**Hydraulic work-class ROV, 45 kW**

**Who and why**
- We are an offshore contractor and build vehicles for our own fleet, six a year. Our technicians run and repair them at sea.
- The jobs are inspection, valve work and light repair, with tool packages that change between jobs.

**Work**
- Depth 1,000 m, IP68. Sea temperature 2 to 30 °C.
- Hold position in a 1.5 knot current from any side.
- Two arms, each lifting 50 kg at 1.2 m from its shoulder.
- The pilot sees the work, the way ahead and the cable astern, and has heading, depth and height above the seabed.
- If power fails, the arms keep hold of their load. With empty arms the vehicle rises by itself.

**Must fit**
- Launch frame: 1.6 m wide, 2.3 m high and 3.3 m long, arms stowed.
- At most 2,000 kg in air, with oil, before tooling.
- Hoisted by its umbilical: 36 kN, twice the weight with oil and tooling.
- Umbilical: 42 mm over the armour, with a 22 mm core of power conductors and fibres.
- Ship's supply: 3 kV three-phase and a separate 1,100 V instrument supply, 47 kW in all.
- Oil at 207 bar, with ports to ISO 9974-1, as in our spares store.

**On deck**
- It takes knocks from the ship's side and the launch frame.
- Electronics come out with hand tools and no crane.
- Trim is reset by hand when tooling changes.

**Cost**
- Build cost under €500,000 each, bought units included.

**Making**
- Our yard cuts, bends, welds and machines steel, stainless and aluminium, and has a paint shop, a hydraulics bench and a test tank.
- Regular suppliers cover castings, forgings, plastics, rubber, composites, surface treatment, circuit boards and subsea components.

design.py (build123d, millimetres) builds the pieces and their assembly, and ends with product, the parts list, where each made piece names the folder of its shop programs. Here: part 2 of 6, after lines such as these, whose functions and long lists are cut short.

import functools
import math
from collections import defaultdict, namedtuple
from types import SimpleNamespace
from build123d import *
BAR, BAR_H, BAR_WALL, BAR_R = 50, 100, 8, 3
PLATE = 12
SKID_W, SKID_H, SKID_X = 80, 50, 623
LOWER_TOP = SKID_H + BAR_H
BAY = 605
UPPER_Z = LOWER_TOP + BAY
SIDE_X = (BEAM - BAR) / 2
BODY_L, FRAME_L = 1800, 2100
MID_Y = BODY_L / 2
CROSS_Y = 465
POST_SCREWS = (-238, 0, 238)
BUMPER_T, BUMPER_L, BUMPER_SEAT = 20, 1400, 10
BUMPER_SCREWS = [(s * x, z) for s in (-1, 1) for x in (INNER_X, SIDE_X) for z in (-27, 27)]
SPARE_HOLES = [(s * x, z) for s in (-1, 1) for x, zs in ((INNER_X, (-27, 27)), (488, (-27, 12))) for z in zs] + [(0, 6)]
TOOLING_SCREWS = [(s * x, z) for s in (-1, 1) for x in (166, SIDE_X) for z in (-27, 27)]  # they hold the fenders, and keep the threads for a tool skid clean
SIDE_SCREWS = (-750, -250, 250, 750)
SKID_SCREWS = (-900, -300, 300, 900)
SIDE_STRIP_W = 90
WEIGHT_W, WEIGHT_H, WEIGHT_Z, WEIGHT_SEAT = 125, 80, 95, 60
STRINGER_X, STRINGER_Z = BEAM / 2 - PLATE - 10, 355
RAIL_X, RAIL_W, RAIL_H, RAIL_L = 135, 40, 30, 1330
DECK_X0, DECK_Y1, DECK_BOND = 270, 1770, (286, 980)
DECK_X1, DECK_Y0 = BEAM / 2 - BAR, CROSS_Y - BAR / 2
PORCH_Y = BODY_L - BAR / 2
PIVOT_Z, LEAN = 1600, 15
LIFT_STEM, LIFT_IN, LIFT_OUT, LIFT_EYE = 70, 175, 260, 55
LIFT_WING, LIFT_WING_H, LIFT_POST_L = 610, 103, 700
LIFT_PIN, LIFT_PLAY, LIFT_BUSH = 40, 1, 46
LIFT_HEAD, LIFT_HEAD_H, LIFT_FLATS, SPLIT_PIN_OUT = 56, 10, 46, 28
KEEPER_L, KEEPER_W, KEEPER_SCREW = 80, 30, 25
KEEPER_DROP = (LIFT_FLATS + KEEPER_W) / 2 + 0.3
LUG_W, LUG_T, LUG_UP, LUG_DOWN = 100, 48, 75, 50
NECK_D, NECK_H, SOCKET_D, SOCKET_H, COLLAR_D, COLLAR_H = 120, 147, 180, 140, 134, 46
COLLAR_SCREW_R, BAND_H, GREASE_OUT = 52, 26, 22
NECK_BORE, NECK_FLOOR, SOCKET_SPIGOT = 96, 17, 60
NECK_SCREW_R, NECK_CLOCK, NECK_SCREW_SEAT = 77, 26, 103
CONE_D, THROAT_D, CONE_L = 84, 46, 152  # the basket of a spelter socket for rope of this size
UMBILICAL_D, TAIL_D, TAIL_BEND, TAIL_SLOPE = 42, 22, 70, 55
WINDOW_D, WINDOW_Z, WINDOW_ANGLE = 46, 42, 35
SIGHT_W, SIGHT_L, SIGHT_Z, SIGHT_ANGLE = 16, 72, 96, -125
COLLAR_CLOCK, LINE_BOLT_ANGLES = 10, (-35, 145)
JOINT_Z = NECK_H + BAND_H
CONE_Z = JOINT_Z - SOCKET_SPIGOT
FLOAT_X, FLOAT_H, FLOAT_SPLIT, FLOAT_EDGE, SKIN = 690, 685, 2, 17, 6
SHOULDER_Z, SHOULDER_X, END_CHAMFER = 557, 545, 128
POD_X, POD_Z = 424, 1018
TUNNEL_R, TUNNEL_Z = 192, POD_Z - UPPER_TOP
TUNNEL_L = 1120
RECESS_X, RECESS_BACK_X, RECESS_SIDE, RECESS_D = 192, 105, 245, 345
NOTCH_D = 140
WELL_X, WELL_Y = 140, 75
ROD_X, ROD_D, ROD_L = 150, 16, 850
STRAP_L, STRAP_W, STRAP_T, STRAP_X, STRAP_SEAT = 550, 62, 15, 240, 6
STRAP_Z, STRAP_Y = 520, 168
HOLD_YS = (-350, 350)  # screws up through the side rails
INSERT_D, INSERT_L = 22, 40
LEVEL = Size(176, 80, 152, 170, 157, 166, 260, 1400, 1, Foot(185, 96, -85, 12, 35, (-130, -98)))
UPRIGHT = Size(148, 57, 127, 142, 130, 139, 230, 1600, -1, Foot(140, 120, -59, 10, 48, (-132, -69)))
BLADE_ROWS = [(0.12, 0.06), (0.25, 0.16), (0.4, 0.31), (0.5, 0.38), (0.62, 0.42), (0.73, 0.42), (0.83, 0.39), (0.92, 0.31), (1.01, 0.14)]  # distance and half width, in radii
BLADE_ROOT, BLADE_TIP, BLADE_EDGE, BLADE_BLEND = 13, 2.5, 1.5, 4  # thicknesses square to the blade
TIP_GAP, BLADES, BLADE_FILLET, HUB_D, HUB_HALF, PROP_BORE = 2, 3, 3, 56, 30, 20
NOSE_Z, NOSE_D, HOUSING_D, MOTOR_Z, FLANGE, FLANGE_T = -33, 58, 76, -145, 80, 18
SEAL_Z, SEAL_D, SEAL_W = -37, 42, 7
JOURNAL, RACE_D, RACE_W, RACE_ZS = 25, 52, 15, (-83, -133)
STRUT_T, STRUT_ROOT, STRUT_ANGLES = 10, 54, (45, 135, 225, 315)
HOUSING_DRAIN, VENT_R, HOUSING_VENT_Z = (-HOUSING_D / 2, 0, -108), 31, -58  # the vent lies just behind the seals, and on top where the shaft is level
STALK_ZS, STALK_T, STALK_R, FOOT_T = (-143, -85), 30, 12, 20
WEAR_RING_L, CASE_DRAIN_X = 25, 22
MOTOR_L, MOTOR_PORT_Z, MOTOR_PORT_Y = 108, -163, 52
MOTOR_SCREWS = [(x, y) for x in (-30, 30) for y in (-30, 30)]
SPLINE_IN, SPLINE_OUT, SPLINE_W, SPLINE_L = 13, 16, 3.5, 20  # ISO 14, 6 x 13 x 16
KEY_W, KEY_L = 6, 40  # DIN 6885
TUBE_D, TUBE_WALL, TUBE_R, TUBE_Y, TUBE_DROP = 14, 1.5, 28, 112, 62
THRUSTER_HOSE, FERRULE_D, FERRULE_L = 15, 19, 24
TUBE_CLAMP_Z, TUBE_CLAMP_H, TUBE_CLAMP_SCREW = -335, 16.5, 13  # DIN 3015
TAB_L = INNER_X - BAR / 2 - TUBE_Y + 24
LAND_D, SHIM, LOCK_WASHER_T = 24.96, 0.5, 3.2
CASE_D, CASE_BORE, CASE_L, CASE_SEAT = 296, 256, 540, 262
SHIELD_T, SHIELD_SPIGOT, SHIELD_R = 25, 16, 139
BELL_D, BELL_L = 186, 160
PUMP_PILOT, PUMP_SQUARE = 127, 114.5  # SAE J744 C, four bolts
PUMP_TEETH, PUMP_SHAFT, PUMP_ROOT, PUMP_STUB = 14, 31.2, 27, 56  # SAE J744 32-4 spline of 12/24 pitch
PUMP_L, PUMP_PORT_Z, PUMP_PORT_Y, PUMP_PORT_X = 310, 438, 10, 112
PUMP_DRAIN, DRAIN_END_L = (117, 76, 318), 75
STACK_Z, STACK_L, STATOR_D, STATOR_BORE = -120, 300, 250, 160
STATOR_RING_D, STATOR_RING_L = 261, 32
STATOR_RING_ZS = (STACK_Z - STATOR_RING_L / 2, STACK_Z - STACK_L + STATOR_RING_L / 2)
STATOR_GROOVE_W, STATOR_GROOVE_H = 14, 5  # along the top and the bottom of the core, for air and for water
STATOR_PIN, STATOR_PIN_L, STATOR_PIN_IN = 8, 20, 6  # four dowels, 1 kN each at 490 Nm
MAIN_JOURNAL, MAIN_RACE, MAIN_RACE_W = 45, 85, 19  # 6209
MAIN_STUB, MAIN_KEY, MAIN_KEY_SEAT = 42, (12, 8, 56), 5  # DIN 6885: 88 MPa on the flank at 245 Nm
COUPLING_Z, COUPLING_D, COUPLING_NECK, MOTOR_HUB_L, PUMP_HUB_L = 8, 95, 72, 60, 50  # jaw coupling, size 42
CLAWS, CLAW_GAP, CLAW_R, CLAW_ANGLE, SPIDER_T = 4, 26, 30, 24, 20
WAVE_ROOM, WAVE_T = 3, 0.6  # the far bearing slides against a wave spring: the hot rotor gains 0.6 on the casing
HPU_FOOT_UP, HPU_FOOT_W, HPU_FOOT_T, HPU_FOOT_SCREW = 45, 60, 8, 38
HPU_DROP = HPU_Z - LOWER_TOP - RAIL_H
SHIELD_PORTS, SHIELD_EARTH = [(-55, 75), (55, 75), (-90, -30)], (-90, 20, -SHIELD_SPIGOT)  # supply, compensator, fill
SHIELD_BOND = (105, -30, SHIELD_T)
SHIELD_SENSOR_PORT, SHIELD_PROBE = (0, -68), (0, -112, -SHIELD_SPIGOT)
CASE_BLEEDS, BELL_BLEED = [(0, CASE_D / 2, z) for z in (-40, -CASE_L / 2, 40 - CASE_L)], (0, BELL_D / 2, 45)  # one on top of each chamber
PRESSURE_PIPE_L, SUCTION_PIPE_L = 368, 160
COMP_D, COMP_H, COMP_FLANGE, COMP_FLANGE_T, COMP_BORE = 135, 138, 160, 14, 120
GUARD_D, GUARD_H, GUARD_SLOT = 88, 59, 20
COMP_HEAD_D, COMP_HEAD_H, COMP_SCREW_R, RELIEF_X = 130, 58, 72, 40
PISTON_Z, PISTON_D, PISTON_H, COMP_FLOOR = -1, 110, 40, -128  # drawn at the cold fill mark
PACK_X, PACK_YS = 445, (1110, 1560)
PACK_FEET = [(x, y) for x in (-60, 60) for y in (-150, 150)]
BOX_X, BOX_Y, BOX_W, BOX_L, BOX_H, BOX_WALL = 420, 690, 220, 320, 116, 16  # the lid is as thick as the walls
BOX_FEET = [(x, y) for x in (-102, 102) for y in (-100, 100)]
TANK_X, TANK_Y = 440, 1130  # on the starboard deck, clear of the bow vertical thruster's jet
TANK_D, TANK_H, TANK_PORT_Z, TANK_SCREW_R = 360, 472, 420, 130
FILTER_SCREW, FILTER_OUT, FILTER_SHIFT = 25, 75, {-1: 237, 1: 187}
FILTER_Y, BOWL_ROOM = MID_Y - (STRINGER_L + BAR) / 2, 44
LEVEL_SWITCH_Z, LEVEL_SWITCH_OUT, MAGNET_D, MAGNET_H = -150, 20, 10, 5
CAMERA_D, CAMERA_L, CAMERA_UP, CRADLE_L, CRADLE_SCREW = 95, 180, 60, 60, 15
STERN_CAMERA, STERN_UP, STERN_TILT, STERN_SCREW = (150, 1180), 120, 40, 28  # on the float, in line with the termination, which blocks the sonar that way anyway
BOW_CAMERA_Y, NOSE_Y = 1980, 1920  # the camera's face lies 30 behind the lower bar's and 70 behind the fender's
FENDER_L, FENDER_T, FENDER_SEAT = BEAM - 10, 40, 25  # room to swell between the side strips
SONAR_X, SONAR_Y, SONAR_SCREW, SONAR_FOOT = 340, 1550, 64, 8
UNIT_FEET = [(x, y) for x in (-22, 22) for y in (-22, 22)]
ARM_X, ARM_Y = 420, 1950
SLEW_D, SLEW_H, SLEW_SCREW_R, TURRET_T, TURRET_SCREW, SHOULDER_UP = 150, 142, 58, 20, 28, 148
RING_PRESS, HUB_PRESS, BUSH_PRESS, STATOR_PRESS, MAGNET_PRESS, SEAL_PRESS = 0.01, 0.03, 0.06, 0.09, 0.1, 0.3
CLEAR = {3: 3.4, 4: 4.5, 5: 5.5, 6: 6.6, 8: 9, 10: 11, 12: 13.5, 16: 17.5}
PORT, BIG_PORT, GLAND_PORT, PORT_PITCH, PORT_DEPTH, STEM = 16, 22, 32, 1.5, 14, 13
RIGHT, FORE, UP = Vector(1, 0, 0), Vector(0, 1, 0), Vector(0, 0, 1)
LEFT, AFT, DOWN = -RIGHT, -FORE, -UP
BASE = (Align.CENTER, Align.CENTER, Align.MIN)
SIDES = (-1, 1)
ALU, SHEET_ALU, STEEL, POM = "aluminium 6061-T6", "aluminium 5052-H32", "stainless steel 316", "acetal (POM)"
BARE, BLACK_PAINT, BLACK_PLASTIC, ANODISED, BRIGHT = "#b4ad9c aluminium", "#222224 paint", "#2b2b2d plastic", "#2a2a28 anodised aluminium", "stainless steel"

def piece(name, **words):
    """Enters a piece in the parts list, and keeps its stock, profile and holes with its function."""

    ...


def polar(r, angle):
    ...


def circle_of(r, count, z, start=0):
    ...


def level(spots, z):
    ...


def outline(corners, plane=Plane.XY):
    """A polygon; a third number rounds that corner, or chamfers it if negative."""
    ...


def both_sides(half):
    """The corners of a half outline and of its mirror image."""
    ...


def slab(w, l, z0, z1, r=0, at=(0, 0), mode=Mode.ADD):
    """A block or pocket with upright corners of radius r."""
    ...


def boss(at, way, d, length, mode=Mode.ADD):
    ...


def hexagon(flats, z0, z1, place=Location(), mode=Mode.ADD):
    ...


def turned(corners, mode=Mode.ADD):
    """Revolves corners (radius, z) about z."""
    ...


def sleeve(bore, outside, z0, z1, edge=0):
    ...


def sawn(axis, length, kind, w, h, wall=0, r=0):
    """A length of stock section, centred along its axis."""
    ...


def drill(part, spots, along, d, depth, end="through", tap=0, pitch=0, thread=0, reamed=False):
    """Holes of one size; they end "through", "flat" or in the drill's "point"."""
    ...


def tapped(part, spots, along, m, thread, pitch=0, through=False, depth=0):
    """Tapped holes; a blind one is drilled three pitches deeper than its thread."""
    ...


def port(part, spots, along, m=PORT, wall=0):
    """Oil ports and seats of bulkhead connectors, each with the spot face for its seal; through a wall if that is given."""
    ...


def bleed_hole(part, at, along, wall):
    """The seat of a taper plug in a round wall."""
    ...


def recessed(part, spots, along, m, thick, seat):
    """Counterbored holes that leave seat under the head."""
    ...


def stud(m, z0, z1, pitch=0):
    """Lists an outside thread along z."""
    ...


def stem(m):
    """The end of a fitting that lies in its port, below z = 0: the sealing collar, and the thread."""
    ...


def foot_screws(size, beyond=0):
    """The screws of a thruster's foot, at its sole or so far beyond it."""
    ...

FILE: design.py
@piece("Side deck", material=ALU, finish=BARE)
def make_side_deck():
    inner, ys = STRINGER_X - FILTER_OUT - BOWL_ROOM, [FILTER_Y + FILTER_SHIFT[-s] + s * (BOWL_ROOM + 10) for s in SIDES]
    notch = [(DECK_X1, ys[0]), (inner, ys[0], 40), (inner, ys[1], 40), (DECK_X1, ys[1])]  # the filter's bowl comes off downward through it
    with BuildPart() as p:
        extrude(outline([(DECK_X0, DECK_Y0), (DECK_X1, DECK_Y0), *notch, (DECK_X1, DECK_Y1), (DECK_X0, DECK_Y1)], Plane.XY.offset(-PLATE / 2)), PLATE)
        slab(160, 300, -PLATE, PLATE, 30, (BOX_X, BOX_Y), Mode.SUBTRACT)
        for y in PACK_YS:
            slab(210, 210, -PLATE, PLATE, 30, (TANK_X, y + 15), Mode.SUBTRACT)
        feet = [(BOX_X + x, BOX_Y + y) for x, y in BOX_FEET] + [(PACK_X + x, at + y) for at in PACK_YS for x, y in PACK_FEET]
        feet += [(TANK_X + x, TANK_Y + y) for x, y, _ in circle_of(TANK_SCREW_R, 4, 0)]
        drill(p, level(feet, PLATE / 2), DOWN, CLEAR[8], PLATE)
        tapped(p, level([DECK_BOND], -PLATE / 2), UP, 6, PLATE, through=True)
    return p.part


@piece("Porch plate", material=ALU, finish=BARE)
def make_porch_plate():
    y0, y1, notch = PORCH_Y + 5 - ARM_Y, FRAME_L - 10 - ARM_Y, BODY_L + 15 - ARM_Y
    with BuildPart() as p:
        extrude(outline(both_sides([(DECK_X1 - 15, y0), (DECK_X1 - 15, notch, 10), (SIDE_X + 15, notch), (SIDE_X + 15, y1, 20)])), PLATE)
        for s in SIDES:
            slab(150, 190, 0, PLATE, 30, (s * 200, -20), Mode.SUBTRACT)
        drill(p, [(s * ARM_X + x, y, z) for s in SIDES for x, y, z in circle_of(SLEW_SCREW_R, 6, PLATE)], DOWN, CLEAR[12], PLATE)
        drill(p, [(x, NOSE_Y - ARM_Y + y, PLATE) for x, y in UNIT_FEET], DOWN, CLEAR[6], PLATE)
        tapped(p, [(0, BOW_CAMERA_Y - ARM_Y + s * CRADLE_SCREW, PLATE) for s in SIDES], DOWN, 6, PLATE, through=True)
    return p.part


@piece("Lift plate", material=ALU, finish=BLACK_PAINT)
def make_lift_plate():
    """It straddles the motor; its wings double the two middle cross members out to the side rails."""
    sole, instep, beam, arch = SKID_H + 5 - PIVOT_Z, LOWER_TOP - 5 - PIVOT_Z, UPPER_Z + BAR - 12 - PIVOT_Z, 620 - PIVOT_Z
    stem_side = [(LIFT_EYE, LIFT_EYE, LIFT_EYE - 1), (LIFT_EYE, -150, 100), (LIFT_STEM, -300, 100), (LIFT_STEM, beam + 50, 40), (LIFT_IN - 30, beam, 40)]
    wings = [(LIFT_WING, beam, 10), (LIFT_WING, beam - LIFT_WING_H, 10), (LIFT_OUT, beam - LIFT_WING_H, 40), (LIFT_OUT, instep, 8), (LIFT_WING, instep, 10), (LIFT_WING, sole, 10)]
    with BuildPart() as p:
        extrude(outline(both_sides([*stem_side, *wings, (LIFT_IN, sole), (LIFT_IN, arch, 120)])), PLATE)
        drill(p, [(0, 0, PLATE)], DOWN, LIFT_PIN, PLATE)
        tapped(p, [(s * KEEPER_SCREW, -KEEPER_DROP, PLATE) for s in SIDES], DOWN, 8, PLATE, through=True)
    return p.part


@piece("Lift post", material=ALU, finish=BLACK_PAINT)
def make_lift_post():
    """Between the lift plates, against a pull from ahead or astern."""
    with BuildPart() as p:
        sawn("Z", LIFT_POST_L, "box", BAR_H, BAR, BAR_WALL, BAR_R)
        drill(p, [(BAR_H / 2, 0, 20 - LIFT_POST_L / 2)], LEFT, 12, BAR_WALL)  # flood hole
    return p.part


@piece("Clamp tab", material=ALU, finish=BLACK_PAINT)
def make_clamp_tab():
    with BuildPart() as p:
        sawn("Y", TAB_L, "rect", 40, PLATE)
        tapped(p, [(-PLATE / 2, 24 - TAB_L / 2 + s * TUBE_CLAMP_SCREW, 0) for s in SIDES], RIGHT, 6, PLATE, through=True)
    return p.part


@piece("Lean stop", material=ALU, finish=BARE)
def make_lean_stop():
    with BuildPart() as p:
        sawn("X", 2 * LIFT_EYE - 16, "rect", BAR, 30)
    return p.part


@piece("Skid", material="HDPE", finish="#efe9da plastic")
def make_skid():
    with BuildPart() as p:
        sawn("Y", FRAME_L, "rect", SKID_H, SKID_W)
        recessed(p, [(SIDE_X - SKID_X, y, -SKID_H / 2) for y in SKID_SCREWS], UP, 8, SKID_H, 25)
    return p.part


@piece("End bumper", material="HDPE", finish=BLACK_PLASTIC)
def make_end_bumper():
    with BuildPart() as p:
        sawn("X", BUMPER_L, "rect", BUMPER_T, BAR_H, r=4)
        recessed(p, [(x, -BUMPER_T / 2, z) for x, z in BUMPER_SCREWS], FORE, 8, BUMPER_T, BUMPER_SEAT)
    return p.part


@piece("Lower fender", material="HDPE", finish=BLACK_PLASTIC)
def make_lower_fender():
    with BuildPart() as p:
        sawn("X", FENDER_L, "rect", FENDER_T, BAR_H, r=4)
        recessed(p, [(x, -FENDER_T / 2, z) for x, z in TOOLING_SCREWS], FORE, 8, FENDER_T, FENDER_SEAT)
        drill(p, [(x, -FENDER_T / 2, z) for x, z in SPARE_HOLES], FORE, CLEAR[8], FENDER_T)  # the bar floods and drains through them
    return p.part


@piece("Side bumper", material="HDPE", finish=BLACK_PLASTIC)
def make_side_bumper():
    with BuildPart() as p:
        sawn("Y", BODY_L, "rect", BAR_H, BUMPER_T, r=4)
        recessed(p, [(BUMPER_T / 2, y, 0) for y in SIDE_SCREWS], LEFT, 8, BUMPER_T, BUMPER_SEAT)
    return p.part


@piece("Stern strip", material="HDPE", finish=BLACK_PLASTIC)
def make_stern_strip():
    with BuildPart() as p:
        sawn("Z", BAY, "rect", BAR, BUMPER_T, r=2)
        recessed(p, [(0, -BUMPER_T / 2, z) for z in POST_SCREWS], FORE, 8, BUMPER_T, BUMPER_SEAT)
    return p.part


@piece("Side strip", material="HDPE", finish=BLACK_PLASTIC)
def make_side_strip():
    with BuildPart() as p:
        sawn("Z", BAY + BAR_H, "rect", BUMPER_T, SIDE_STRIP_W, r=2)
        recessed(p, [(BUMPER_T / 2, 0, z + BAR_H / 2) for z in POST_SCREWS], LEFT, 8, BUMPER_T, BUMPER_SEAT)
    return p.part


@piece("Anode", bought="zinc disc anode 80 x 20", material="zinc")
def make_anode():
    with BuildPart() as p:
        turned([(4.5, 0), (40, 0), (36, 20, 4), (10, 20), (10, BUMPER_SEAT), (4.5, BUMPER_SEAT)])
    return p.part


@piece("Trim weight", bought="lead trim weight 9 kg with a stainless sleeve", finish="#6c6f73 paint", grams=9000)
def make_trim_weight():
    with BuildPart() as p:
        slab(WEIGHT_W, WEIGHT_H, 0, WEIGHT_H, 6)
        recessed(p, [(0, 0, WEIGHT_H)], DOWN, 8, WEIGHT_H, WEIGHT_SEAT)
    return p.part


# ======================================================================== float


@functools.cache
def float_body(wall):
    """The starboard half, y from midships and z from its sole, less a skin of wall."""
    end, slope = BODY_L / 2, END_CHAMFER / (FLOAT_H - SHOULDER_Z)
    within = lambda corners, plane, by: offset(outline(corners, plane), by, kind=Kind.INTERSECTION if by < 0 else Kind.ARC, mode=Mode.PRIVATE) if by else outline(corners, plane)
    body = within([(FLOAT_SPLIT, 0), (FLOAT_X, 0), (FLOAT_X, SHOULDER_Z), (SHOULDER_X, FLOAT_H), (FLOAT_SPLIT, FLOAT_H)], Plane.XZ, -wall)
    ends = within(both_sides([(end, -20), (end, SHOULDER_Z), (end - END_CHAMFER - 20 * slope, FLOAT_H + 20)]), Plane.YZ, -wall)
    recesses = [within([(-20, s * (end + 20)), (RECESS_X, s * (end + 20)), (RECESS_X, s * (end - RECESS_SIDE), 50), (RECESS_BACK_X, s * (end - RECESS_D), 50), (-20, s * (end - RECESS_D))], Plane.XY, wall) for s in SIDES]
    notch = within([(-end - 20, -20), (-end - 20, TUNNEL_Z), (NOTCH_D - end, TUNNEL_Z, 25), (NOTCH_D - end, -20)], Plane.YZ, wall)
    well = within([(-20, -WELL_Y), (WELL_X, -WELL_Y, 30), (WELL_X, WELL_Y, 30), (-20, WELL_Y)], Plane.XY, wall)
    with BuildPart(mode=Mode.PRIVATE) as tunnel:
        with BuildSketch(Plane.XZ.offset(end + 20)):
            with Locations((POD_X, 0)):
                SlotCenterToCenter(2 * TUNNEL_Z, 2 * (TUNNEL_R + wall), rotation=90)
        extrude(amount=-(TUNNEL_L + 20 + wall))
        fillet(tunnel.edges().group_by(Axis.Y)[-1], 80 + wall)
    with BuildPart() as p:
        extrude(body, end, both=True)
        extrude(ends, FLOAT_X + 20, mode=Mode.INTERSECT)
        add(tunnel.part, mode=Mode.SUBTRACT)
        for cut in (*recesses, well):
            extrude(cut, FLOAT_H + 20, mode=Mode.SUBTRACT)
        extrude(notch, POD_X, mode=Mode.SUBTRACT)
        meeting = defaultdict(list)
        for face in p.faces():
            for edge in face.edges():
                meeting[edge].append(face.normal_at(edge @ 0.5))
        fillet([edge for edge, normals in meeting.items() if normals[0].get_angle(normals[-1]) > 5], FLOAT_EDGE - wall)
    return p.part


def insert_spots(side):
    """Where the inserts lie in a float half, and which way each one looks."""
    ends = [((side * STRAP_X, s * MID_Y, STRAP_Z), FORE * s) for s in SIDES]
    tops = [((side * STRAP_X, s * (MID_Y - STRAP_Y), FLOAT_H), UP) for s in SIDES]
    sonar = [((SONAR_X, SONAR_Y - MID_Y + s * SONAR_SCREW, FLOAT_H), UP) for s in SIDES if side > 0]
    camera = [((STERN_CAMERA[0] + s * STERN_SCREW, STERN_CAMERA[1] - MID_Y, FLOAT_H), UP) for s in SIDES if side > 0]
    return ends + tops + sonar + camera + [((side * SIDE_X, y, 0), DOWN) for y in HOLD_YS]


def rod_spots(side, z):
    return [(side * ROD_X, s * (MID_Y - CROSS_Y), z) for s in SIDES]


def float_half(side, wall):
    return float_body(wall) if side > 0 else float_body(wall).mirror(Plane.YZ)


def float_skin(side):
    skin = float_half(side, 0) - float_half(side, SKIN)
    with BuildPart() as p:
        add(skin)
        for at, way in insert_spots(side):
            drill(p, [at], -way, INSERT_D, SKIN)
        for z, way in ((0, UP), (FLOAT_H, DOWN)):
            drill(p, rod_spots(side, z), way, ROD_D + 4, SKIN)
        drill(p, [(side * FLOAT_SPLIT, s * 260, FLOAT_H / 2) for s in SIDES], RIGHT * side, 40, SKIN)  # to pour and to vent
    return p.part


def float_core(side):
    core = float_half(side, SKIN)
    with BuildPart() as p:
        add(core)
        for at, way in insert_spots(side):
            boss(at, -way, INSERT_D, INSERT_L, Mode.SUBTRACT)
        for at in rod_spots(side, 0):
            boss(at, UP, ROD_D + 4, FLOAT_H, Mode.SUBTRACT)  # poured round a mandrel
    return p.part


@piece("Port float", material="HDPE", finish="#fbb712 plastic")
def make_port_float():
    return float_skin(-1)


@piece("Starboard float", material="HDPE", finish="#fbb712 plastic")
def make_starboard_float():
    return float_skin(1)


# Poured in layers, so that its heat stays under what the skin bears.
FOAM = dict(bought="syntactic casting resin with hollow glass spheres, 400 kg/m3, for 1000 m", material="resin", finish="#e9e2cf plastic", grams=219000)


@piece("Port float filling", **FOAM)
def make_port_float_filling():
    return float_core(-1)


@piece("Starboard float filling", **FOAM)
def make_starboard_float_filling():
    return float_core(1)


@piece("Float insert", material=STEEL)
def make_float_insert():
    r = INSERT_D / 2 + 0.04
    with BuildPart() as p:
        turned([(0, 0), (r, 0, -0.5), (r, -16), (r - 2.5, -16), (r - 2.5, -21), (r, -21), (r, -27), (r - 2.5, -27), (r - 2.5, -32), (r, -32), (r, -INSERT_L, -1), (0, -INSERT_L)])
        tapped(p, [(0, 0, 0)], DOWN, 10, 22)
    return p.part


@piece("Strap", material="HDPE", finish="#38363a plastic")
def make_strap():
    with BuildPart() as p:
        sawn("X", STRAP_L, "rect", STRAP_W, STRAP_T, r=3)
        recessed(p, [(s * STRAP_X, 0, STRAP_T / 2) for s in SIDES], DOWN, 10, STRAP_T, STRAP_SEAT)
    return p.part


@piece("Plate washer", material=STEEL)
def make_plate_washer():
    with BuildPart() as p:
        sleeve(CLEAR[ROD_D], 80, 0, 6)
    return p.part


# ======================================================================== umbilical termination

RUSTY = "#f0b676 paint"


@piece("Termination neck", material=STEEL, finish=RUSTY)
def make_termination_neck():
    """Hollow, so that the umbilical's core sweeps out of its window at over three diameters' radius."""
    r, bore = SOCKET_D / 2, NECK_BORE / 2
    with BuildPart() as p:
        turned([(0, 0), (NECK_D / 2, 0, -3), (NECK_D / 2, NECK_H, 4), (r, NECK_H, -2), (r, JOINT_Z, -0.5), (bore, JOINT_Z, -1), (bore, NECK_FLOOR), (0, NECK_FLOOR)])
        with BuildSketch(Plane.YZ.rotated((0, 0, SIGHT_ANGLE))):  # the slot shows the socket's spigot, and vents the neck
            with Locations((0, SIGHT_Z)):
                SlotOverall(SIGHT_L, SIGHT_W, rotation=90)
        extrude(amount=NECK_D / 2, mode=Mode.SUBTRACT)
        tapped(p, circle_of(NECK_SCREW_R, 8, JOINT_Z, NECK_CLOCK), DOWN, 10, 19.5, depth=22)
        port(p, [(r, 0, NECK_H + BAND_H / 2)], LEFT, wall=r - bore + 1)
        drill(p, [(*polar(NECK_D / 2, WINDOW_ANGLE), WINDOW_Z)], (*polar(-1, WINDOW_ANGLE), 0), WINDOW_D, 20)
        drill(p, [(*polar(r, -85), NECK_H + BAND_H / 2)], (*polar(-1, -85), 0), 10, 10, "point")  # for a pin spanner
    return p.part


@piece("Termination socket", material=STEEL, finish=RUSTY)
def make_termination_socket():
    """Its cone narrows toward the cable: the pull wedges the resin onto the armour wires, and goes into the wall."""
    r, top, spigot, throat = SOCKET_D / 2, NECK_H + SOCKET_H, NECK_BORE / 2 - 0.1, THROAT_D / 2
    with BuildPart() as p:
        outside = [(spigot, CONE_Z, -1), (spigot, JOINT_Z), (r - 2, JOINT_Z), (r - 2, top - 28), (r, top - 28), (r, top, -2)]
        turned([*outside, (42, top, -1), (42, top - 8), (throat, top - 8, -1), (throat, CONE_Z + CONE_L), (CONE_D / 2, CONE_Z)])
        tapped(p, circle_of(COLLAR_SCREW_R, 4, top, COLLAR_CLOCK), DOWN, 10, 18)
        for d, depth, end in ((18, top - JOINT_Z - NECK_SCREW_SEAT, "flat"), (CLEAR[10], top - JOINT_Z, "through")):
            drill(p, circle_of(NECK_SCREW_R, 8, top, NECK_CLOCK), DOWN, d, depth, end)
        drill(p, [(*polar(r, -95), top - 14)], (*polar(-1, -95), 0), 10, 10, "point")  # for a pin spanner
        drill(p, [(*polar(r - 2, -130), NECK_H + 72)], (*polar(-1, -130), 0), 40, 12, "point")
    return p.part


@piece("Armour pot", bought="socketing resin, poured round the spread armour wires", material="resin", finish="#8a6a3c plastic")
def make_armour_pot():
    """Poured at the wide end, with the socket upside down and its throat stopped by the cable and putty."""
    with BuildPart() as p:
        turned([(TAIL_D / 2, CONE_Z), (CONE_D / 2, CONE_Z), (THROAT_D / 2, CONE_Z + CONE_L), (TAIL_D / 2, CONE_Z + CONE_L)])
    return p.part


@piece("Termination collar", material=STEEL, finish=RUSTY)
def make_termination_collar():
    """A bell mouth that eases the cable's bend; it carries none of the lift."""
    with BuildPart() as p:
        turned([(23, -8, -1), (41.9, -8, -1), (41.9, 0), (COLLAR_D / 2, 0, -1), (COLLAR_D / 2, COLLAR_H, -3), (34, COLLAR_H), (23, 16, 20)])
        recessed(p, circle_of(COLLAR_SCREW_R, 4, COLLAR_H, COLLAR_CLOCK), DOWN, 10, COLLAR_H, 35)
        for angle in LINE_BOLT_ANGLES:
            tapped(p, [(*polar(COLLAR_D / 2, angle), COLLAR_H / 2)], (*polar(-1, angle), 0), 12, 23)
    return p.part


@piece("Termination lug", material=STEEL, finish=RUSTY)
def make_termination_lug():
    with BuildPart() as p:
        sawn("Z", LUG_UP + LUG_DOWN, "rect", LUG_W, LUG_T)
        drill(p, [(0, -LUG_T / 2, (LUG_DOWN - LUG_UP) / 2)], FORE, LIFT_BUSH, LUG_T, reamed=True)
    return p.part


@piece("Lift bush", bought=f"marine composite bush {LIFT_PIN} x {LIFT_BUSH} x {LUG_T}, 100 MPa", material="phenolic laminate")
def make_lift_bush():
    with BuildPart() as p:
        sleeve(LIFT_PIN, LIFT_BUSH + BUSH_PRESS, -LUG_T / 2, LUG_T / 2, 0.8)
    return p.part


@piece("Lift pin", material=STEEL)
def make_lift_pin():
    """The keeper holds it by a flat of its head. Its nut is tightened against the shoulder, so that the plates aren't pinched, and has a split pin behind it."""
    r, grip = LIFT_PIN / 2 - 0.15, BAR + 2 * PLATE + LIFT_PLAY
    with BuildPart() as p:
        head = [(0, LIFT_HEAD_H), (LIFT_HEAD / 2, LIFT_HEAD_H, -1), (LIFT_HEAD / 2, 0), (r, 0)]
        turned([*head, (r, -grip, -1), (6.5, -grip), (6.5, -grip - 4), (8, -grip - 4), (8, -grip - 36, -1.5), (0, -grip - 36)])
        stud(16, -grip - 4, -grip - 36)
        for s in SIDES:
            slab(LIFT_HEAD, 10, 0, LIFT_HEAD_H, at=(0, s * (LIFT_FLATS / 2 + 5)), mode=Mode.SUBTRACT)
        drill(p, [(8, 0, -grip - SPLIT_PIN_OUT)], LEFT, 4, 16)
    return p.part


@piece("Pin keeper", material=STEEL)
def make_pin_keeper():
    with BuildPart() as p:
        sawn("X", KEEPER_L, "rect", LIFT_HEAD_H, KEEPER_W)
        drill(p, [(s * KEEPER_SCREW, -LIFT_HEAD_H / 2, 0) for s in SIDES], FORE, CLEAR[8], LIFT_HEAD_H)
    return p.part


@piece("Grease elbow", bought="elbow M16 x 1.5 with extension tube and grease nipple", material=STEEL, finish=RUSTY)
def make_grease_elbow():
    """It keeps the spigot between neck and socket packed against the sea."""
    with BuildPart() as p:
        stem(PORT)
        slab(22, 22, 0, GREASE_OUT + 12, 3)
        boss((0, 0, GREASE_OUT), RIGHT, 20, 75)
    return p.part


# ======================================================================== thrusters


def duct(size):
    with BuildPart() as p:
        r, z = size.duct_r, size.half
        turned([(size.land_r, -z), (r, -z, 2), (r, z, 3), (size.mouth_r, z), (size.throat_r, 0.35 * z, 90), (size.throat_r, -0.55 * z, 90)])
        tapped(p, circle_of(size.screw_r, len(STRUT_ANGLES), -z, STRUT_ANGLES[0]), UP, 6, 18)
    return p.part


@piece("Level duct", material=POM, finish="#30343a plastic")
def make_level_duct():
    return duct(LEVEL)


@piece("Upright duct", material=POM, finish="#3c3a3e plastic")
def make_upright_duct():
    return duct(UPRIGHT)


def strut_corners(size):
    r, z = size.screw_r, -size.half
    return [(30, -92), (r - 14, z), (r, z), (r, z - STRUT_T), (r - 12, z - STRUT_T), (STRUT_ROOT, MOTOR_Z + FLANGE_T - 2), (30, MOTOR_Z + FLANGE_T - 2)]


def housing_outside(size):
    """Bearing housing, struts and pedestal as one casting, without the bore."""
    shoulder, foot = MOTOR_Z + FLANGE_T, size.foot
    with BuildPart() as p:
        revolve(outline([(0, NOSE_Z), (NOSE_D / 2, NOSE_Z, 3), (NOSE_D / 2, -54, 30), (HOUSING_D / 2, -96, 60), (HOUSING_D / 2, shoulder), (0, shoulder)], Plane.XZ), Axis.Z)
        slab(FLANGE, FLANGE, MOTOR_Z, shoulder, 10)
        for angle in STRUT_ANGLES:
            extrude(outline(strut_corners(size), Plane.XZ.rotated((0, 0, angle))), STRUT_T / 2, both=True)
            boss((*polar(size.screw_r, angle), -size.half), DOWN, 17, STRUT_T)
        sole = [(foot.out - FOOT_T, foot.width / 2, 3), (foot.out, foot.width / 2)]
        for half, top in (([(28, STALK_T / 2), (foot.out - FOOT_T, STALK_T / 2, STALK_R), *sole], STALK_ZS[1]), (sole, foot.top)):
            extrude(outline([*half, *[(c[0], -c[1], *c[2:]) for c in half[::-1]]], Plane.XY.offset(STALK_ZS[0])), top - STALK_ZS[0])
    return p.part


def housing_bore():
    """Radius and z from the motor face to the nose: bearing seat, relief, seal seat and the shaft's way out."""
    seal_end, race = SEAL_Z - 2 * SEAL_W, RACE_ZS[0] + RACE_W
    return [(RACE_D / 2 + 1, MOTOR_Z), (RACE_D / 2, MOTOR_Z + 1), (RACE_D / 2, race), (23, race), (23, seal_end - 6), (SEAL_D / 2, seal_end - 2), (SEAL_D / 2, SEAL_Z), (13.5, SEAL_Z), (13.5, NOSE_Z)]


def housing(size):
    outside = housing_outside(size)
    with BuildPart() as p:
        add(outside)
        turned([(0, MOTOR_Z), *housing_bore(), (0, NOSE_Z)], Mode.SUBTRACT)
        drill(p, circle_of(size.screw_r, len(STRUT_ANGLES), -size.half - STRUT_T, STRUT_ANGLES[0]), UP, CLEAR[6], STRUT_T)
        tapped(p, level(MOTOR_SCREWS, MOTOR_Z), UP, 8, 14.5, depth=17)
        if size is LEVEL:
            tapped(p, foot_screws(size), LEFT, size.foot.screw, FOOT_T, through=True)
        else:  # screwed on from the open side of the float's recess
            drill(p, foot_screws(size), LEFT, CLEAR[size.foot.screw], FOOT_T)
        bleed_hole(p, HOUSING_DRAIN, RIGHT, (HOUSING_D - RACE_D) / 2)
        bleed_hole(p, (size.vent * VENT_R, 0, HOUSING_VENT_Z), LEFT * size.vent, 10)
    return p.part


@piece("Level housing", material="aluminium A356", finish="#5d5a55 anodised aluminium")
def make_level_housing():
    return housing(LEVEL)


@piece("Upright housing", material="aluminium A356", finish="#6e675e anodised aluminium")
def make_upright_housing():
    return housing(UPRIGHT)


def helicoid(size, sweep, corners):
    """The solid that corners (radius, z) sweep when screwed through the propeller's pitch from -sweep to sweep."""
    angles = [sweep * k / 5 for k in range(-5, 6)]
    return Solid.make_loft([Wire.make_polygon([(*polar(r, a), z + size.pitch * a / 360) for r, z in corners]) for a in angles])


def blade_section(size, x, half):
    """A lens on the pitch surface, alike for both ways of turning. It thickens toward the root, and blends into the hub."""
    tip, hub, faces = size.throat_r - TIP_GAP, HUB_D / 2, ([], [])
    for u in (k / 6 for k in range(-6, 7)):
        r = min(max(math.hypot(x, u * half), hub), tip)
        crown = BLADE_TIP + (BLADE_ROOT - BLADE_TIP) * (tip - r) / (tip - hub) + BLADE_BLEND * math.exp((hub - r) / 8)
        along_shaft = (BLADE_EDGE + (crown - BLADE_EDGE) * (1 - u * u)) * math.hypot(1, size.pitch / (2 * math.pi * r))
        for s, face in zip(SIDES, faces):
            face.append((u * half, size.pitch * math.atan2(u * half, x) / (2 * math.pi) + s * along_shaft / 2))
    with BuildSketch(Plane.YZ.offset(x)) as section:
        with BuildLine():
            for face in faces:
                Spline(face)
            for end in (0, -1):
                Line(faces[0][end], faces[1][end])
        make_face()
    return section.sketch


def propeller_casting(size):
    r = size.throat_r - TIP_GAP
    sections = [blade_section(size, x * r, half * r) for x, half in BLADE_ROWS]
    with BuildPart() as blade:
        loft(sections)
        Cylinder(r, 4 * HUB_HALF, rotation=(0, 0, 180), mode=Mode.INTERSECT)
    with BuildPart() as p:
        revolve(outline([(0, -HUB_HALF), (HUB_D / 2, -HUB_HALF, 1.5), (HUB_D / 2, HUB_HALF, 3), (0, HUB_HALF)], Plane.XZ), Axis.Z)
        with PolarLocations(0, BLADES):
            add(blade.part)
        fillet([e for e in p.edges().filter_by(GeomType.BSPLINE) if math.hypot((e @ 0.5).X, (e @ 0.5).Y) < HUB_D / 2 + 0.1], BLADE_FILLET)
    return p.part


def propeller(size):
    casting = propeller_casting(size)
    with BuildPart() as p:
        add(casting)
        drill(p, [(0, 0, HUB_HALF)], DOWN, PROP_BORE, 2 * HUB_HALF, reamed=True)
        slab(PROP_BORE / 2 + 2.8, KEY_W, -HUB_HALF, HUB_HALF, at=(PROP_BORE / 4 + 1.4, 0), mode=Mode.SUBTRACT)
    return p.part


@piece("Level propeller", material=STEEL, finish="#8f8780 stainless steel")
def make_level_propeller():
    return propeller(LEVEL)


@piece("Upright propeller", material=STEEL, finish="#8f8780 stainless steel")
def make_upright_propeller():
    return propeller(UPRIGHT)


def spline_corners(less=0.0):
    """Six straight-sided splines."""
    half, corners = SPLINE_W / 2 - less, []
    for k in range(6):
        for d, s in ((SPLINE_IN, -1), (SPLINE_OUT, -1), (SPLINE_OUT, 1), (SPLINE_IN, 1)):
            corners.append(polar(d / 2 - less, 60 * k + s * math.degrees(math.asin(half / (d / 2 - less)))))
    return corners


def keyseat(d, w, length, depth, z):
    with BuildSketch(Plane.YZ.offset(d / 2 - depth)) as seat:
        with Locations((0, z)):
            SlotOverall(length, w, rotation=90)
    extrude(seat.sketch, depth + 1, mode=Mode.SUBTRACT)

@piece("Thruster shaft", material=STEEL)
def make_thruster_shaft():
    tip, end, seat, land, fit = HUB_HALF + 20, RACE_ZS[1] + 1, PROP_BORE / 2 - 0.02, LAND_D / 2, (JOURNAL + RING_PRESS) / 2
    collar = (RACE_ZS[0], RACE_ZS[1] + RACE_W)
    with BuildPart() as p:
        nose = [(0, tip), (8, tip, -1.5), (8, HUB_HALF + 2), (6.5, HUB_HALF + 2), (6.5, HUB_HALF - 2), (seat, HUB_HALF - 2, -0.5), (seat, -HUB_HALF - WEAR_RING_L), (land, -HUB_HALF - WEAR_RING_L, -0.5)]
        turned([*nose, (land, collar[0] + RACE_W + 2), (fit, collar[0] + RACE_W + 1), (fit, collar[0]), (15.5, collar[0]), (15.5, collar[1]), (fit, collar[1]), (fit, end, -0.8), (0, end)])
        stud(16, tip, HUB_HALF + 2)
        drill(p, [(0, 0, end)], UP, SPLINE_IN, SPLINE_L + 5, "point")
        keyseat(PROP_BORE, KEY_W, KEY_L, 3.5, 0)
        extrude(outline(spline_corners(), Plane.XY.offset(end)), SPLINE_L, mode=Mode.SUBTRACT)
    return p.part


def lip_seal():
    r = (SEAL_D + SEAL_PRESS) / 2
    with BuildPart() as p:
        turned([(JOURNAL / 2 - 0.4, 0), (r, 0), (r, SEAL_W), (r - 2, SEAL_W), (r - 2, 2), (JOURNAL / 2 + 2, 2), (JOURNAL / 2 + 2, SEAL_W - 1), (JOURNAL / 2 - 0.4, SEAL_W - 1)])
    return p.part


# Back to back, with the room between their lips packed full of grease: it follows the sea's pressure, so each lip bears only the oil's bias.
@piece("Shaft seal", bought="pressure lip seal 25 x 42 x 7, 10 bar", material="rubber NBR")
def make_shaft_seal():
    return lip_seal()


@piece("Sea seal", bought="pressure lip seal 25 x 42 x 7 with a PTFE lip and a stainless spring, 10 bar", material="rubber FKM")
def make_sea_seal():
    return lip_seal()


@piece("Wear ring", bought="seal sleeve 20 x 25 x 25 with a ground chrome-oxide coat", material=STEEL)
def make_wear_ring():
    with BuildPart() as p:
        turned([(PROP_BORE / 2, 0, -0.5), (JOURNAL / 2, 0, -0.3), (JOURNAL / 2, WEAR_RING_L, -0.6), (PROP_BORE / 2, WEAR_RING_L)])
    return p.part


# Its case oil floods the bearing housing, which so stays at the reservoir's pressure, just over the sea's.
THRUSTER_MOTOR = "hydraulic axial-piston motor 19 cc without shaft seal, 250 bar, 62 Nm, 3000 rpm"


@piece("Thruster motor", bought=THRUSTER_MOTOR, finish="#1d1e21 paint", grams=3100)
def make_thruster_motor():
    back = MOTOR_Z - MOTOR_L
    with BuildPart() as p:
        slab(FLANGE, FLANGE, MOTOR_Z - 38, MOTOR_Z, 8)
        slab(FLANGE - 8, FLANGE - 8, MOTOR_Z - 54, MOTOR_Z - 38, 4)
        slab(FLANGE, FLANGE, back, MOTOR_Z - 54, -7)
        extrude(outline([(-16, MOTOR_PORT_Z - 12), (16, MOTOR_PORT_Z - 12), (16, MOTOR_PORT_Z + 12), (-16, MOTOR_PORT_Z + 12)], Plane.XZ), MOTOR_PORT_Y, both=True)
        slab(8, 40, MOTOR_PORT_Z - 12, MOTOR_PORT_Z + 12, 2, (-FLANGE / 2, 0))
        boss((-FLANGE / 2 + 8, -12, MOTOR_Z - 46), LEFT, 12, 10)
        boss((CASE_DRAIN_X, 0, back), DOWN, 14, 14)  # case drain, uppermost where the shaft is level
        turned([(22.5, MOTOR_Z), (RACE_D / 2 - 0.03, MOTOR_Z), (RACE_D / 2 - 0.03, RACE_ZS[1] - SHIM, -0.6), (22.5, RACE_ZS[1] - SHIM)])  # pilot, which holds the outer ring
        turned([(28.6, MOTOR_Z), (32, MOTOR_Z), (32, MOTOR_Z - 2), (28.6, MOTOR_Z - 2)], Mode.SUBTRACT)
        turned([(0, MOTOR_Z), (9.05, MOTOR_Z), (9.05, MOTOR_Z - 25), (24.1, MOTOR_Z - 25), (24.1, MOTOR_Z - 85), (0, MOTOR_Z - 85)], Mode.SUBTRACT)
        drill(p, level(MOTOR_SCREWS, back), UP, CLEAR[8], MOTOR_L)
        for s in SIDES:
            port(p, [(0, s * MOTOR_PORT_Y, MOTOR_PORT_Z)], AFT * s)
    return p.part


@piece("Thruster motor shaft", bought=THRUSTER_MOTOR, material="alloy steel 42CrMo4", grams=800)
def make_thruster_motor_shaft():
    with BuildPart() as p:
        turned([(0, RACE_ZS[1] - 1), (9, RACE_ZS[1] - 1), (9, MOTOR_Z - 25.1), (24, MOTOR_Z - 25.1), (24, MOTOR_Z - 84.9), (0, MOTOR_Z - 84.9)])
        extrude(outline(spline_corners(0.08), Plane.XY.offset(RACE_ZS[1] - 1)), SPLINE_L)
    return p.part


@piece("Tube fitting", bought="compression fitting for 14 mm tube, M16 x 1.5, 350 bar", material=STEEL, finish="#1d1e21 paint")
def make_tube_fitting():
    with BuildPart() as p:
        stem(PORT)
        hexagon(22, 0, 18)
        boss((0, 0, 4), UP, TUBE_D, 14, Mode.SUBTRACT)
        boss((0, 0, -STEM), UP, 9, STEM + 4, Mode.SUBTRACT)
    return p.part


@piece("Hose ferrule", bought="swaged hose end DN8, swaged onto 14 mm tube, 350 bar", material=STEEL, finish="#4a4744 paint")
def make_hose_ferrule():
    with BuildPart() as p:
        sleeve(8, FERRULE_D, -FERRULE_L, TUBE_D, 1)
        boss((0, 0, 0), UP, TUBE_D, TUBE_D, Mode.SUBTRACT)
    return p.part


@piece("Tube clamp half", bought=f"half of a clamp DIN 3015, {THRUSTER_HOSE} mm, smooth bore for hose", material="PP", finish=BLACK_PLASTIC)
def make_tube_clamp_half():
    with BuildPart() as p:
        slab(TUBE_CLAMP_H, 42, -15, 15, at=(TUBE_CLAMP_H / 2, 0))
        boss((0, 0, -15), UP, THRUSTER_HOSE, 30, Mode.SUBTRACT)
        drill(p, [(0, s * TUBE_CLAMP_SCREW, 0) for s in SIDES], RIGHT, CLEAR[6], TUBE_CLAMP_H)
    return p.part


@piece("Thruster tube", material=STEEL)
def make_thruster_tube():
    start = MOTOR_PORT_Y + 4
    with BuildPart() as p:
        with BuildLine(Plane.YZ) as path:
            FilletPolyline((start, 0), (TUBE_Y, 0), (TUBE_Y, -TUBE_DROP), radius=TUBE_R)
        with BuildSketch(Plane(origin=(0, start, 0), z_dir=FORE)):
            Circle(TUBE_D / 2)
            Circle(TUBE_D / 2 - TUBE_WALL, mode=Mode.SUBTRACT)
        sweep(path=path.wire())
    return p.part


# ======================================================================== power unit

SHIELD_RING_Z, SHIELD_CORD = -8, 5
RACE_FLOOR, SET_SCREW_Z = MAIN_RACE_W - SHIELD_SPIGOT, 36
CLAW_Z = COUPLING_Z + MOTOR_HUB_L
MOTOR_KIT = "oil-filled induction motor 45 kW, 3 kV, 1750 rpm, stator with a screened Pt1000 in its winding, and rotor"
PUMP = "variable axial-piston pump 71 cc, 207 bar, 120 l/min, with relief valve and power limiter set to 40 kW, SAE C, splined shaft"


def stator_pins(side, r):
    return [(side * r, 0, z) for z in STATOR_RING_ZS]


@piece("Motor casing", material=ALU, finish=ANODISED)
def make_motor_casing():
    """At each end, the seats of the shield and of a stator ring are bored in one chucking. Between them the tube's own bore clears the core by 3."""
    r, seat, bore, ring = CASE_D / 2, CASE_SEAT / 2, CASE_BORE / 2, STATOR_RING_D / 2
    shoulder = STACK_Z - STATOR_RING_L
    end = [(bore, shoulder), (ring, shoulder), (ring, STACK_Z + 4), (seat, STACK_Z + 8), (seat, 0, -1.5), (r, 0, -1)]
    with BuildPart() as p:
        turned([*end, *[(x, -CASE_L - z, *edge) for x, z, *edge in end[::-1]]])
        tapped(p, circle_of(SHIELD_R, 6, 0), DOWN, 8, 20)
        tapped(p, circle_of(SHIELD_R, 6, -CASE_L), UP, 8, 20)
        for at in CASE_BLEEDS:
            bleed_hole(p, at, AFT, r - bore)
        for s in SIDES:
            drill(p, stator_pins(s, r), LEFT * s, STATOR_PIN, r - bore, reamed=True)
            tapped(p, stator_pins(s, r), LEFT * s, 10, 8.5, 1, depth=10)
    return p.part


@piece("Stator ring", material=ALU, finish="aluminium")
def make_stator_ring():
    """No boring bar reaches the middle of the casing, so the core sits in a ring at each end"""
    r, bore, z = (STATOR_RING_D + BUSH_PRESS) / 2, STATOR_D / 2, STATOR_RING_L / 2
    with BuildPart() as p:
        turned([(r, -z, -0.5), (r, z, -0.5), (bore + 0.5, z), (bore, z - 2.5), (bore, 2.5 - z), (bore + 0.5, -z)])
        for s in SIDES:
            drill(p, [(s * r, 0, 0)], LEFT * s, STATOR_PIN + 2, r - bore + 1)
    return p.part


def shield_rim(floor):
    """From the bearing's pocket outward, over the spigot and its O-ring groove, to the flange."""
    r, root, z = CASE_SEAT / 2 - 0.04, CASE_SEAT / 2 - 0.8 * SHIELD_CORD, SHIELD_RING_Z
    groove = [(r, z - 3.2), (root, z - 3.2), (root, z + 3.2), (r, z + 3.2)]
    return [(38, floor), (MAIN_RACE / 2, floor), (MAIN_RACE / 2, -SHIELD_SPIGOT, -1), (r, -SHIELD_SPIGOT, -1), *groove, (r, 0), (CASE_D / 2, 0, -0.5), (CASE_D / 2, SHIELD_T, -1)]


@piece("Bell housing", material=ALU, finish=ANODISED)
def make_bell_housing():
    with BuildPart() as p:
        turned([*shield_rim(RACE_FLOOR), (BELL_D / 2, SHIELD_T, 2), (BELL_D / 2, BELL_L, -1), (PUMP_PILOT / 2, BELL_L, -1), (PUMP_PILOT / 2, SHIELD_T + 5), (38, SHIELD_T + 5)])
        drill(p, circle_of(SHIELD_R, 6, SHIELD_T), DOWN, CLEAR[8], SHIELD_T)
        bleed_hole(p, BELL_BLEED, AFT, (BELL_D - PUMP_PILOT) / 2)
        tapped(p, circle_of(PUMP_SQUARE / math.sqrt(2), 4, BELL_L, 45), DOWN, 12, 24)
    return p.part


@piece("End shield", material=ALU, finish=ANODISED)
def make_end_shield():
    with BuildPart() as p:
        turned([*shield_rim(RACE_FLOOR + WAVE_ROOM), (0, SHIELD_T), (0, 8), (38, 8)])
        drill(p, circle_of(SHIELD_R, 6, SHIELD_T), DOWN, CLEAR[8], SHIELD_T)
        for m, spots in ((BIG_PORT, SHIELD_PORTS[:1]), (PORT, [*SHIELD_PORTS[1:], SHIELD_SENSOR_PORT])):
            port(p, level(spots, SHIELD_T), DOWN, m, SHIELD_T + SHIELD_SPIGOT)
        tapped(p, [SHIELD_BOND], DOWN, 6, 13)
        tapped(p, [SHIELD_EARTH, SHIELD_PROBE], UP, 6, 13)
    return p.part


@piece("Wave spring", bought="bearing preload wave spring for an 85 bore, gap type, free height 6, 400 N at 3", material="spring steel", flexible=True)
def make_wave_spring():
    """Four waves, drawn 0.15 into the ring and the floor that they press on."""
    swing, sections = (WAVE_ROOM - WAVE_T) / 2 + 0.15, []
    for angle in (7.5 * k for k in range(48)):
        z = WAVE_ROOM / 2 + swing * math.sin(math.radians(4 * angle))
        sections.append(outline([(r, z + s * WAVE_T / 2) for r, s in ((36, -1), (41.8, -1), (41.8, 1), (36, 1))], Plane.XZ.rotated((0, 0, angle))))
    with BuildPart() as p:
        loft(sections)
    return p.part


@piece("Motor stator", bought=MOTOR_KIT, finish="#9a5a32 paint", grams=77000)
def make_motor_stator():
    r, bore, z0, z1 = (STATOR_D + STATOR_PRESS) / 2, STATOR_BORE / 2, STACK_Z, STACK_Z - STACK_L
    with BuildPart() as p:
        heads = lambda z, way: [(bore + 5, z), (bore + 5, z + way * 60, 12), (STATOR_D / 2 - 10, z + way * 60, 12), (STATOR_D / 2 - 10, z)]
        turned([(bore, z0), *heads(z0, 1), (r, z0, -0.5), (r, z1, -0.5), *heads(z1, -1)[::-1], (bore, z1)])
        for s in SIDES:
            slab(STATOR_GROOVE_W, 2 * STATOR_GROOVE_H, z1, z0, 2, (0, s * STATOR_D / 2), Mode.SUBTRACT)
            drill(p, stator_pins(s, r), LEFT * s, STATOR_PIN, STATOR_PIN_IN + STATOR_PRESS / 2, "flat")  # drilled through the casing's holes once it is shrunk in
    return p.part


@piece("Motor rotor", bought=MOTOR_KIT, material="alloy steel 42CrMo4", grams=52000)
def make_motor_rotor():
    r, j, z0, z1, tip = STATOR_BORE / 2 - 1.2, (MAIN_JOURNAL + RING_PRESS) / 2, STACK_Z + 15, STACK_Z - STACK_L - 15, CLAW_Z
    near, far, seat = -SHIELD_SPIGOT, SHIELD_SPIGOT - CASE_L, (MAIN_STUB + HUB_PRESS) / 2
    with BuildPart() as p:
        stub = [(0, tip), (seat, tip, -1), (seat, COUPLING_Z), (j, COUPLING_Z, -1), (j, near), (27, near)]
        turned([*stub, (27, z0), (r, z0, -4), (r, z1, -4), (27, z1), (27, far), (j, far), (j, far - MAIN_RACE_W, -1), (0, far - MAIN_RACE_W)])
        keyseat(MAIN_STUB, MAIN_KEY[0], MAIN_KEY[2], MAIN_KEY_SEAT, COUPLING_Z + MOTOR_HUB_L / 2)
    return p.part


def sectors(count, angle, start, inner, z0, z1):
    """Claws or spider's legs, evenly spaced, from the radius inner to the coupling's rim."""
    with BuildSketch(Plane.XY.offset(z0)) as ring:
        Circle(COUPLING_D / 2)
        Circle(inner, mode=Mode.SUBTRACT)
        with PolarLocations(0, count, start + 180 / count):
            Polygon((0, 0), *(polar(COUPLING_D, s * (180 / count - angle / 2)) for s in SIDES), align=None, mode=Mode.SUBTRACT)
    extrude(ring.sketch, z1 - z0)


def coupling_hub(length, way, start):
    """A hub whose claws stand on z = 0 and point along way."""
    r, neck = COUPLING_D / 2, COUPLING_NECK / 2
    turned([(0, 0), (r, 0), (r, -22 * way, -1), (neck, -22 * way), (neck, -length * way, -1), (0, -length * way)])
    sectors(CLAWS, CLAW_ANGLE, start, CLAW_R, 0, way * (CLAW_GAP + SPIDER_T) / 2)


@piece("Motor hub", bought="steel jaw coupling hub, size 42, long, bore 42 H7 with DIN 6885 keyway", material="steel C45")
def make_motor_hub():
    r, way = MAIN_STUB / 2, MAIN_STUB / 2 + 3.3
    with BuildPart() as p:
        coupling_hub(MOTOR_HUB_L, 1, 0)
        turned([(0, 0), (r, 0), (r, 1 - MOTOR_HUB_L), (r + 0.3, -MOTOR_HUB_L), (0, -MOTOR_HUB_L)], Mode.SUBTRACT)
        slab(way, MAIN_KEY[0], -MOTOR_HUB_L, 0, at=(way / 2, 0), mode=Mode.SUBTRACT)
    return p.part


def pump_spline(more=0.0):
    """The involute flanks are drawn straight"""
    flanks = ((PUMP_ROOT, -0.33), (PUMP_SHAFT, -0.17), (PUMP_SHAFT, 0.17), (PUMP_ROOT, 0.33))
    return [polar(d / 2 + more, 360 * (k + share) / PUMP_TEETH) for k in range(PUMP_TEETH) for d, share in flanks]


@piece("Pump hub", bought="steel jaw coupling hub, size 42, splined SAE C 14 teeth", material="steel C45")
def make_pump_hub():
    with BuildPart() as p:
        coupling_hub(PUMP_HUB_L, -1, 180 / CLAWS)
        extrude(outline(pump_spline(0.06)), PUMP_HUB_L, mode=Mode.SUBTRACT)
        tapped(p, [(COUPLING_NECK / 2, 0, SET_SCREW_Z)], LEFT, 8, (COUPLING_NECK - PUMP_ROOT) / 2 + 1, through=True)
    return p.part


@piece("Coupling spider", bought="jaw coupling spider, size 42, oil-proof polyurethane 98 Shore A, 450 Nm, 900 peak", material="TPU", finish="#b02a22 plastic")
def make_coupling_spider():
    with BuildPart() as p:
        sleeve(46, 2 * CLAW_R - 1, 0, SPIDER_T)
        sectors(2 * CLAWS, 180 / CLAWS - CLAW_ANGLE, 90 / CLAWS, CLAW_R - 2, 0, SPIDER_T)
        for at in circle_of(CLAW_R + 9, 2 * CLAWS, (SPIDER_T - CLAW_GAP) / 2, 90 / CLAWS):
            boss(at, UP, 6, CLAW_GAP)  # pips, which keep it between the hubs
    return p.part


@piece("Motor foot", material=ALU, finish=ANODISED)
def make_motor_foot():
    x, y = polar(SHIELD_R, -60)
    with BuildPart() as p:
        sawn("X", 2 * RAIL_X + RAIL_W, "angle", HPU_FOOT_W, HPU_FOOT_UP, HPU_FOOT_T)
        drill(p, [(s * x, 0, HPU_DROP + y) for s in SIDES], FORE, CLEAR[8], HPU_FOOT_T)
        drill(p, [(s * RAIL_X, HPU_FOOT_SCREW, 0) for s in SIDES], UP, CLEAR[12], HPU_FOOT_T)
    return p.part


def lump(x0, x1, y0, y1, z0, z1, r=6):
    slab(x1 - x0, y1 - y0, z0, z1, r, ((x0 + x1) / 2, (y0 + y1) / 2))


@piece("Pump", bought=PUMP, finish="#19191b paint", grams=42000)
def make_pump():
    z, back = BELL_L, BELL_L + PUMP_L
    with BuildPart() as p:
        slab(146, 146, z, z + 16, 15)
        boss((0, 0, z), DOWN, PUMP_PILOT - 0.05, 12)
        boss((0, 0, z), UP, 124, 70)
        lump(-92, 92, -120, 78, z + 70, back - 66, 30)  # swashplate case
        lump(-128, 128, -132, -66, z + 95, back - 100, 14)  # trunnion covers
        lump(-76, 76, 60, 146, z + 110, back - 110, 10)  # pressure compensator
        extrude(outline(both_sides([(48, -128), (48, -50), (74, -40), (74, 50), (40, 104, 6)]), Plane.XY.offset(back - 66)), 46)  # port plate
        lump(-48, 48, -128, 48, back - 22, back, 5)
        lump(-40, 40, 52, 98, back - 22, back - 8, 4)
        lump(-PUMP_PORT_X, PUMP_PORT_X, PUMP_PORT_Y - 36, PUMP_PORT_Y + 36, PUMP_PORT_Z - 28, PUMP_PORT_Z + 26, 4)
        boss((0, -75, back), UP, 44, 5)
        hexagon(22, back + 5, back + 13, Pos(0, -75))
        for x, y, at in [(s * 34, y, back) for s in SIDES for y in (-112, -35, 34)] + [(s * x, -100, back - 100) for s in SIDES for x in (78, 110)] + [(s * x, 122, back - 110) for s in SIDES for x in (20, 55)]:
            hexagon(14, at, at + 8, Pos(x, y))
        lump(80, PUMP_DRAIN[0] + 14, 28, 56, PUMP_DRAIN[2] - 14, PUMP_DRAIN[2] + 14, 4)
        boss(PUMP_DRAIN, AFT, 24, 24)
        tapped(p, [PUMP_DRAIN], AFT, PORT, PORT_DEPTH, PORT_PITCH)
        turned([(66.6, z), (70.6, z), (70.6, z + 2.4), (66.6, z + 2.4)], Mode.SUBTRACT)
        turned([(0, z - 12), (17.55, z - 12), (17.55, z + 90), (55.1, z + 90), (55.1, z + 220), (0, z + 220)], Mode.SUBTRACT)
        drill(p, circle_of(PUMP_SQUARE / math.sqrt(2), 4, z + 16, 45), DOWN, CLEAR[12], 16)
        tapped(p, [(-PUMP_PORT_X, PUMP_PORT_Y, PUMP_PORT_Z)], RIGHT, 33, 20, 2)
        tapped(p, [(PUMP_PORT_X, PUMP_PORT_Y, PUMP_PORT_Z)], LEFT, 42, 20, 2)
    return p.part


@piece("Pump shaft", bought=PUMP, material="alloy steel 42CrMo4", grams=9000)
def make_pump_shaft():
    z, tip, shoulder = BELL_L, BELL_L - PUMP_STUB, CLAW_Z + CLAW_GAP + PUMP_HUB_L
    with BuildPart() as p:
        turned([(0, shoulder), (17.5, shoulder), (17.5, z + 90.1), (55, z + 90.1), (55, z + 219.9), (0, z + 219.9)])
        extrude(outline(pump_spline(), Plane.XY.offset(tip)), shoulder - tip)
    return p.part


@piece("Pressure pipe", bought="swaged hose end DN20 with a long shank, M33 x 2, 280 bar", material=STEEL, finish="#262426 paint")
def make_pressure_pipe():
    with BuildPart() as p:
        end = PRESSURE_PIPE_L
        turned([(10, -18), (16.5, -18, -1), (16.5, 0), (19, 0), (19, 170), (21, 170), (21, 240, -2), (17, 240), (17, end - 36), (21, end - 36, -2), (21, end, -2), (10, end)])
        stud(33, 0, -18, 2)
        hexagon(46, 0, 22)
        hexagon(46, 165, 190)
        boss((0, 0, 0), UP, 20, end, Mode.SUBTRACT)
    return p.part


@piece("Drain hose end", bought="swaged hose end DN12, M16 x 1.5", material=STEEL, finish="#8a6a52 paint")
def make_drain_hose_end():
    with BuildPart() as p:
        turned([(0, -12), (PORT / 2, -12, -1), (PORT / 2, 0), (9, 0), (9, 35), (13, 35, -1.5), (13, DRAIN_END_L, -1.5), (0, DRAIN_END_L)])
        stud(PORT, 0, -12, PORT_PITCH)
        hexagon(24, 0, 12)
        boss((0, 0, -12), UP, 10, DRAIN_END_L + 12, Mode.SUBTRACT)
    return p.part


@piece("Suction pipe", bought="suction union DN38 with hose tail, M42 x 2", material=STEEL, finish="#34322f paint")
def make_suction_pipe():
    with BuildPart() as p:
        end = SUCTION_PIPE_L
        turned([(17, -18), (21, -18, -1), (21, 0), (26, 0), (26, 84), (31, 90), (31, 112), (38, 112, -3), (38, 128), (35, 128), (35, 134), (38, 134), (38, 150, -3), (29, 150), (29, end), (17, end)])
        stud(42, 0, -18, 2)
    return p.part


# ======================================================================== compensators


@piece("Compensator body", material=POM, finish="#e6e4da plastic")
def make_compensator_body():
    r, end = COMP_D / 2, -COMP_H - GUARD_H
    with BuildPart() as p:
        outside = [(COMP_FLANGE / 2, 0, -0.5), (COMP_FLANGE / 2, -COMP_FLANGE_T, -1), (r, -COMP_FLANGE_T), (r, -COMP_H, 3), (GUARD_D / 2, -COMP_H), (GUARD_D / 2, end, -1)]
        turned([*outside, (GUARD_D / 2 - 12, end), (GUARD_D / 2 - 12, -COMP_H - 2), (12.5, -COMP_H - 2), (12.5, COMP_FLOOR), (COMP_BORE / 2, COMP_FLOOR), (COMP_BORE / 2, 0, -1)])
        for k in range(6):  # the slots show the level rod
            with Locations(Rot(0, 0, 60 * k) * Pos(GUARD_D / 2 - 6, 0, end)):
                Box(24, GUARD_SLOT, GUARD_H - 5, align=BASE, mode=Mode.SUBTRACT)
        tapped(p, circle_of(COMP_SCREW_R, 8, 0, 22.5), DOWN, 5, COMP_FLANGE_T, through=True)
        for angle in range(50, 410, 60):
            drill(p, [(*polar(r, angle), -105)], (*polar(-1, angle), 0), 8, r - COMP_BORE / 2 + 1)  # lets the sea in under the piston
        tapped(p, [(0, GUARD_D / 2, LEVEL_SWITCH_Z)], AFT, 8, 12.5, 1, through=True)
    return p.part
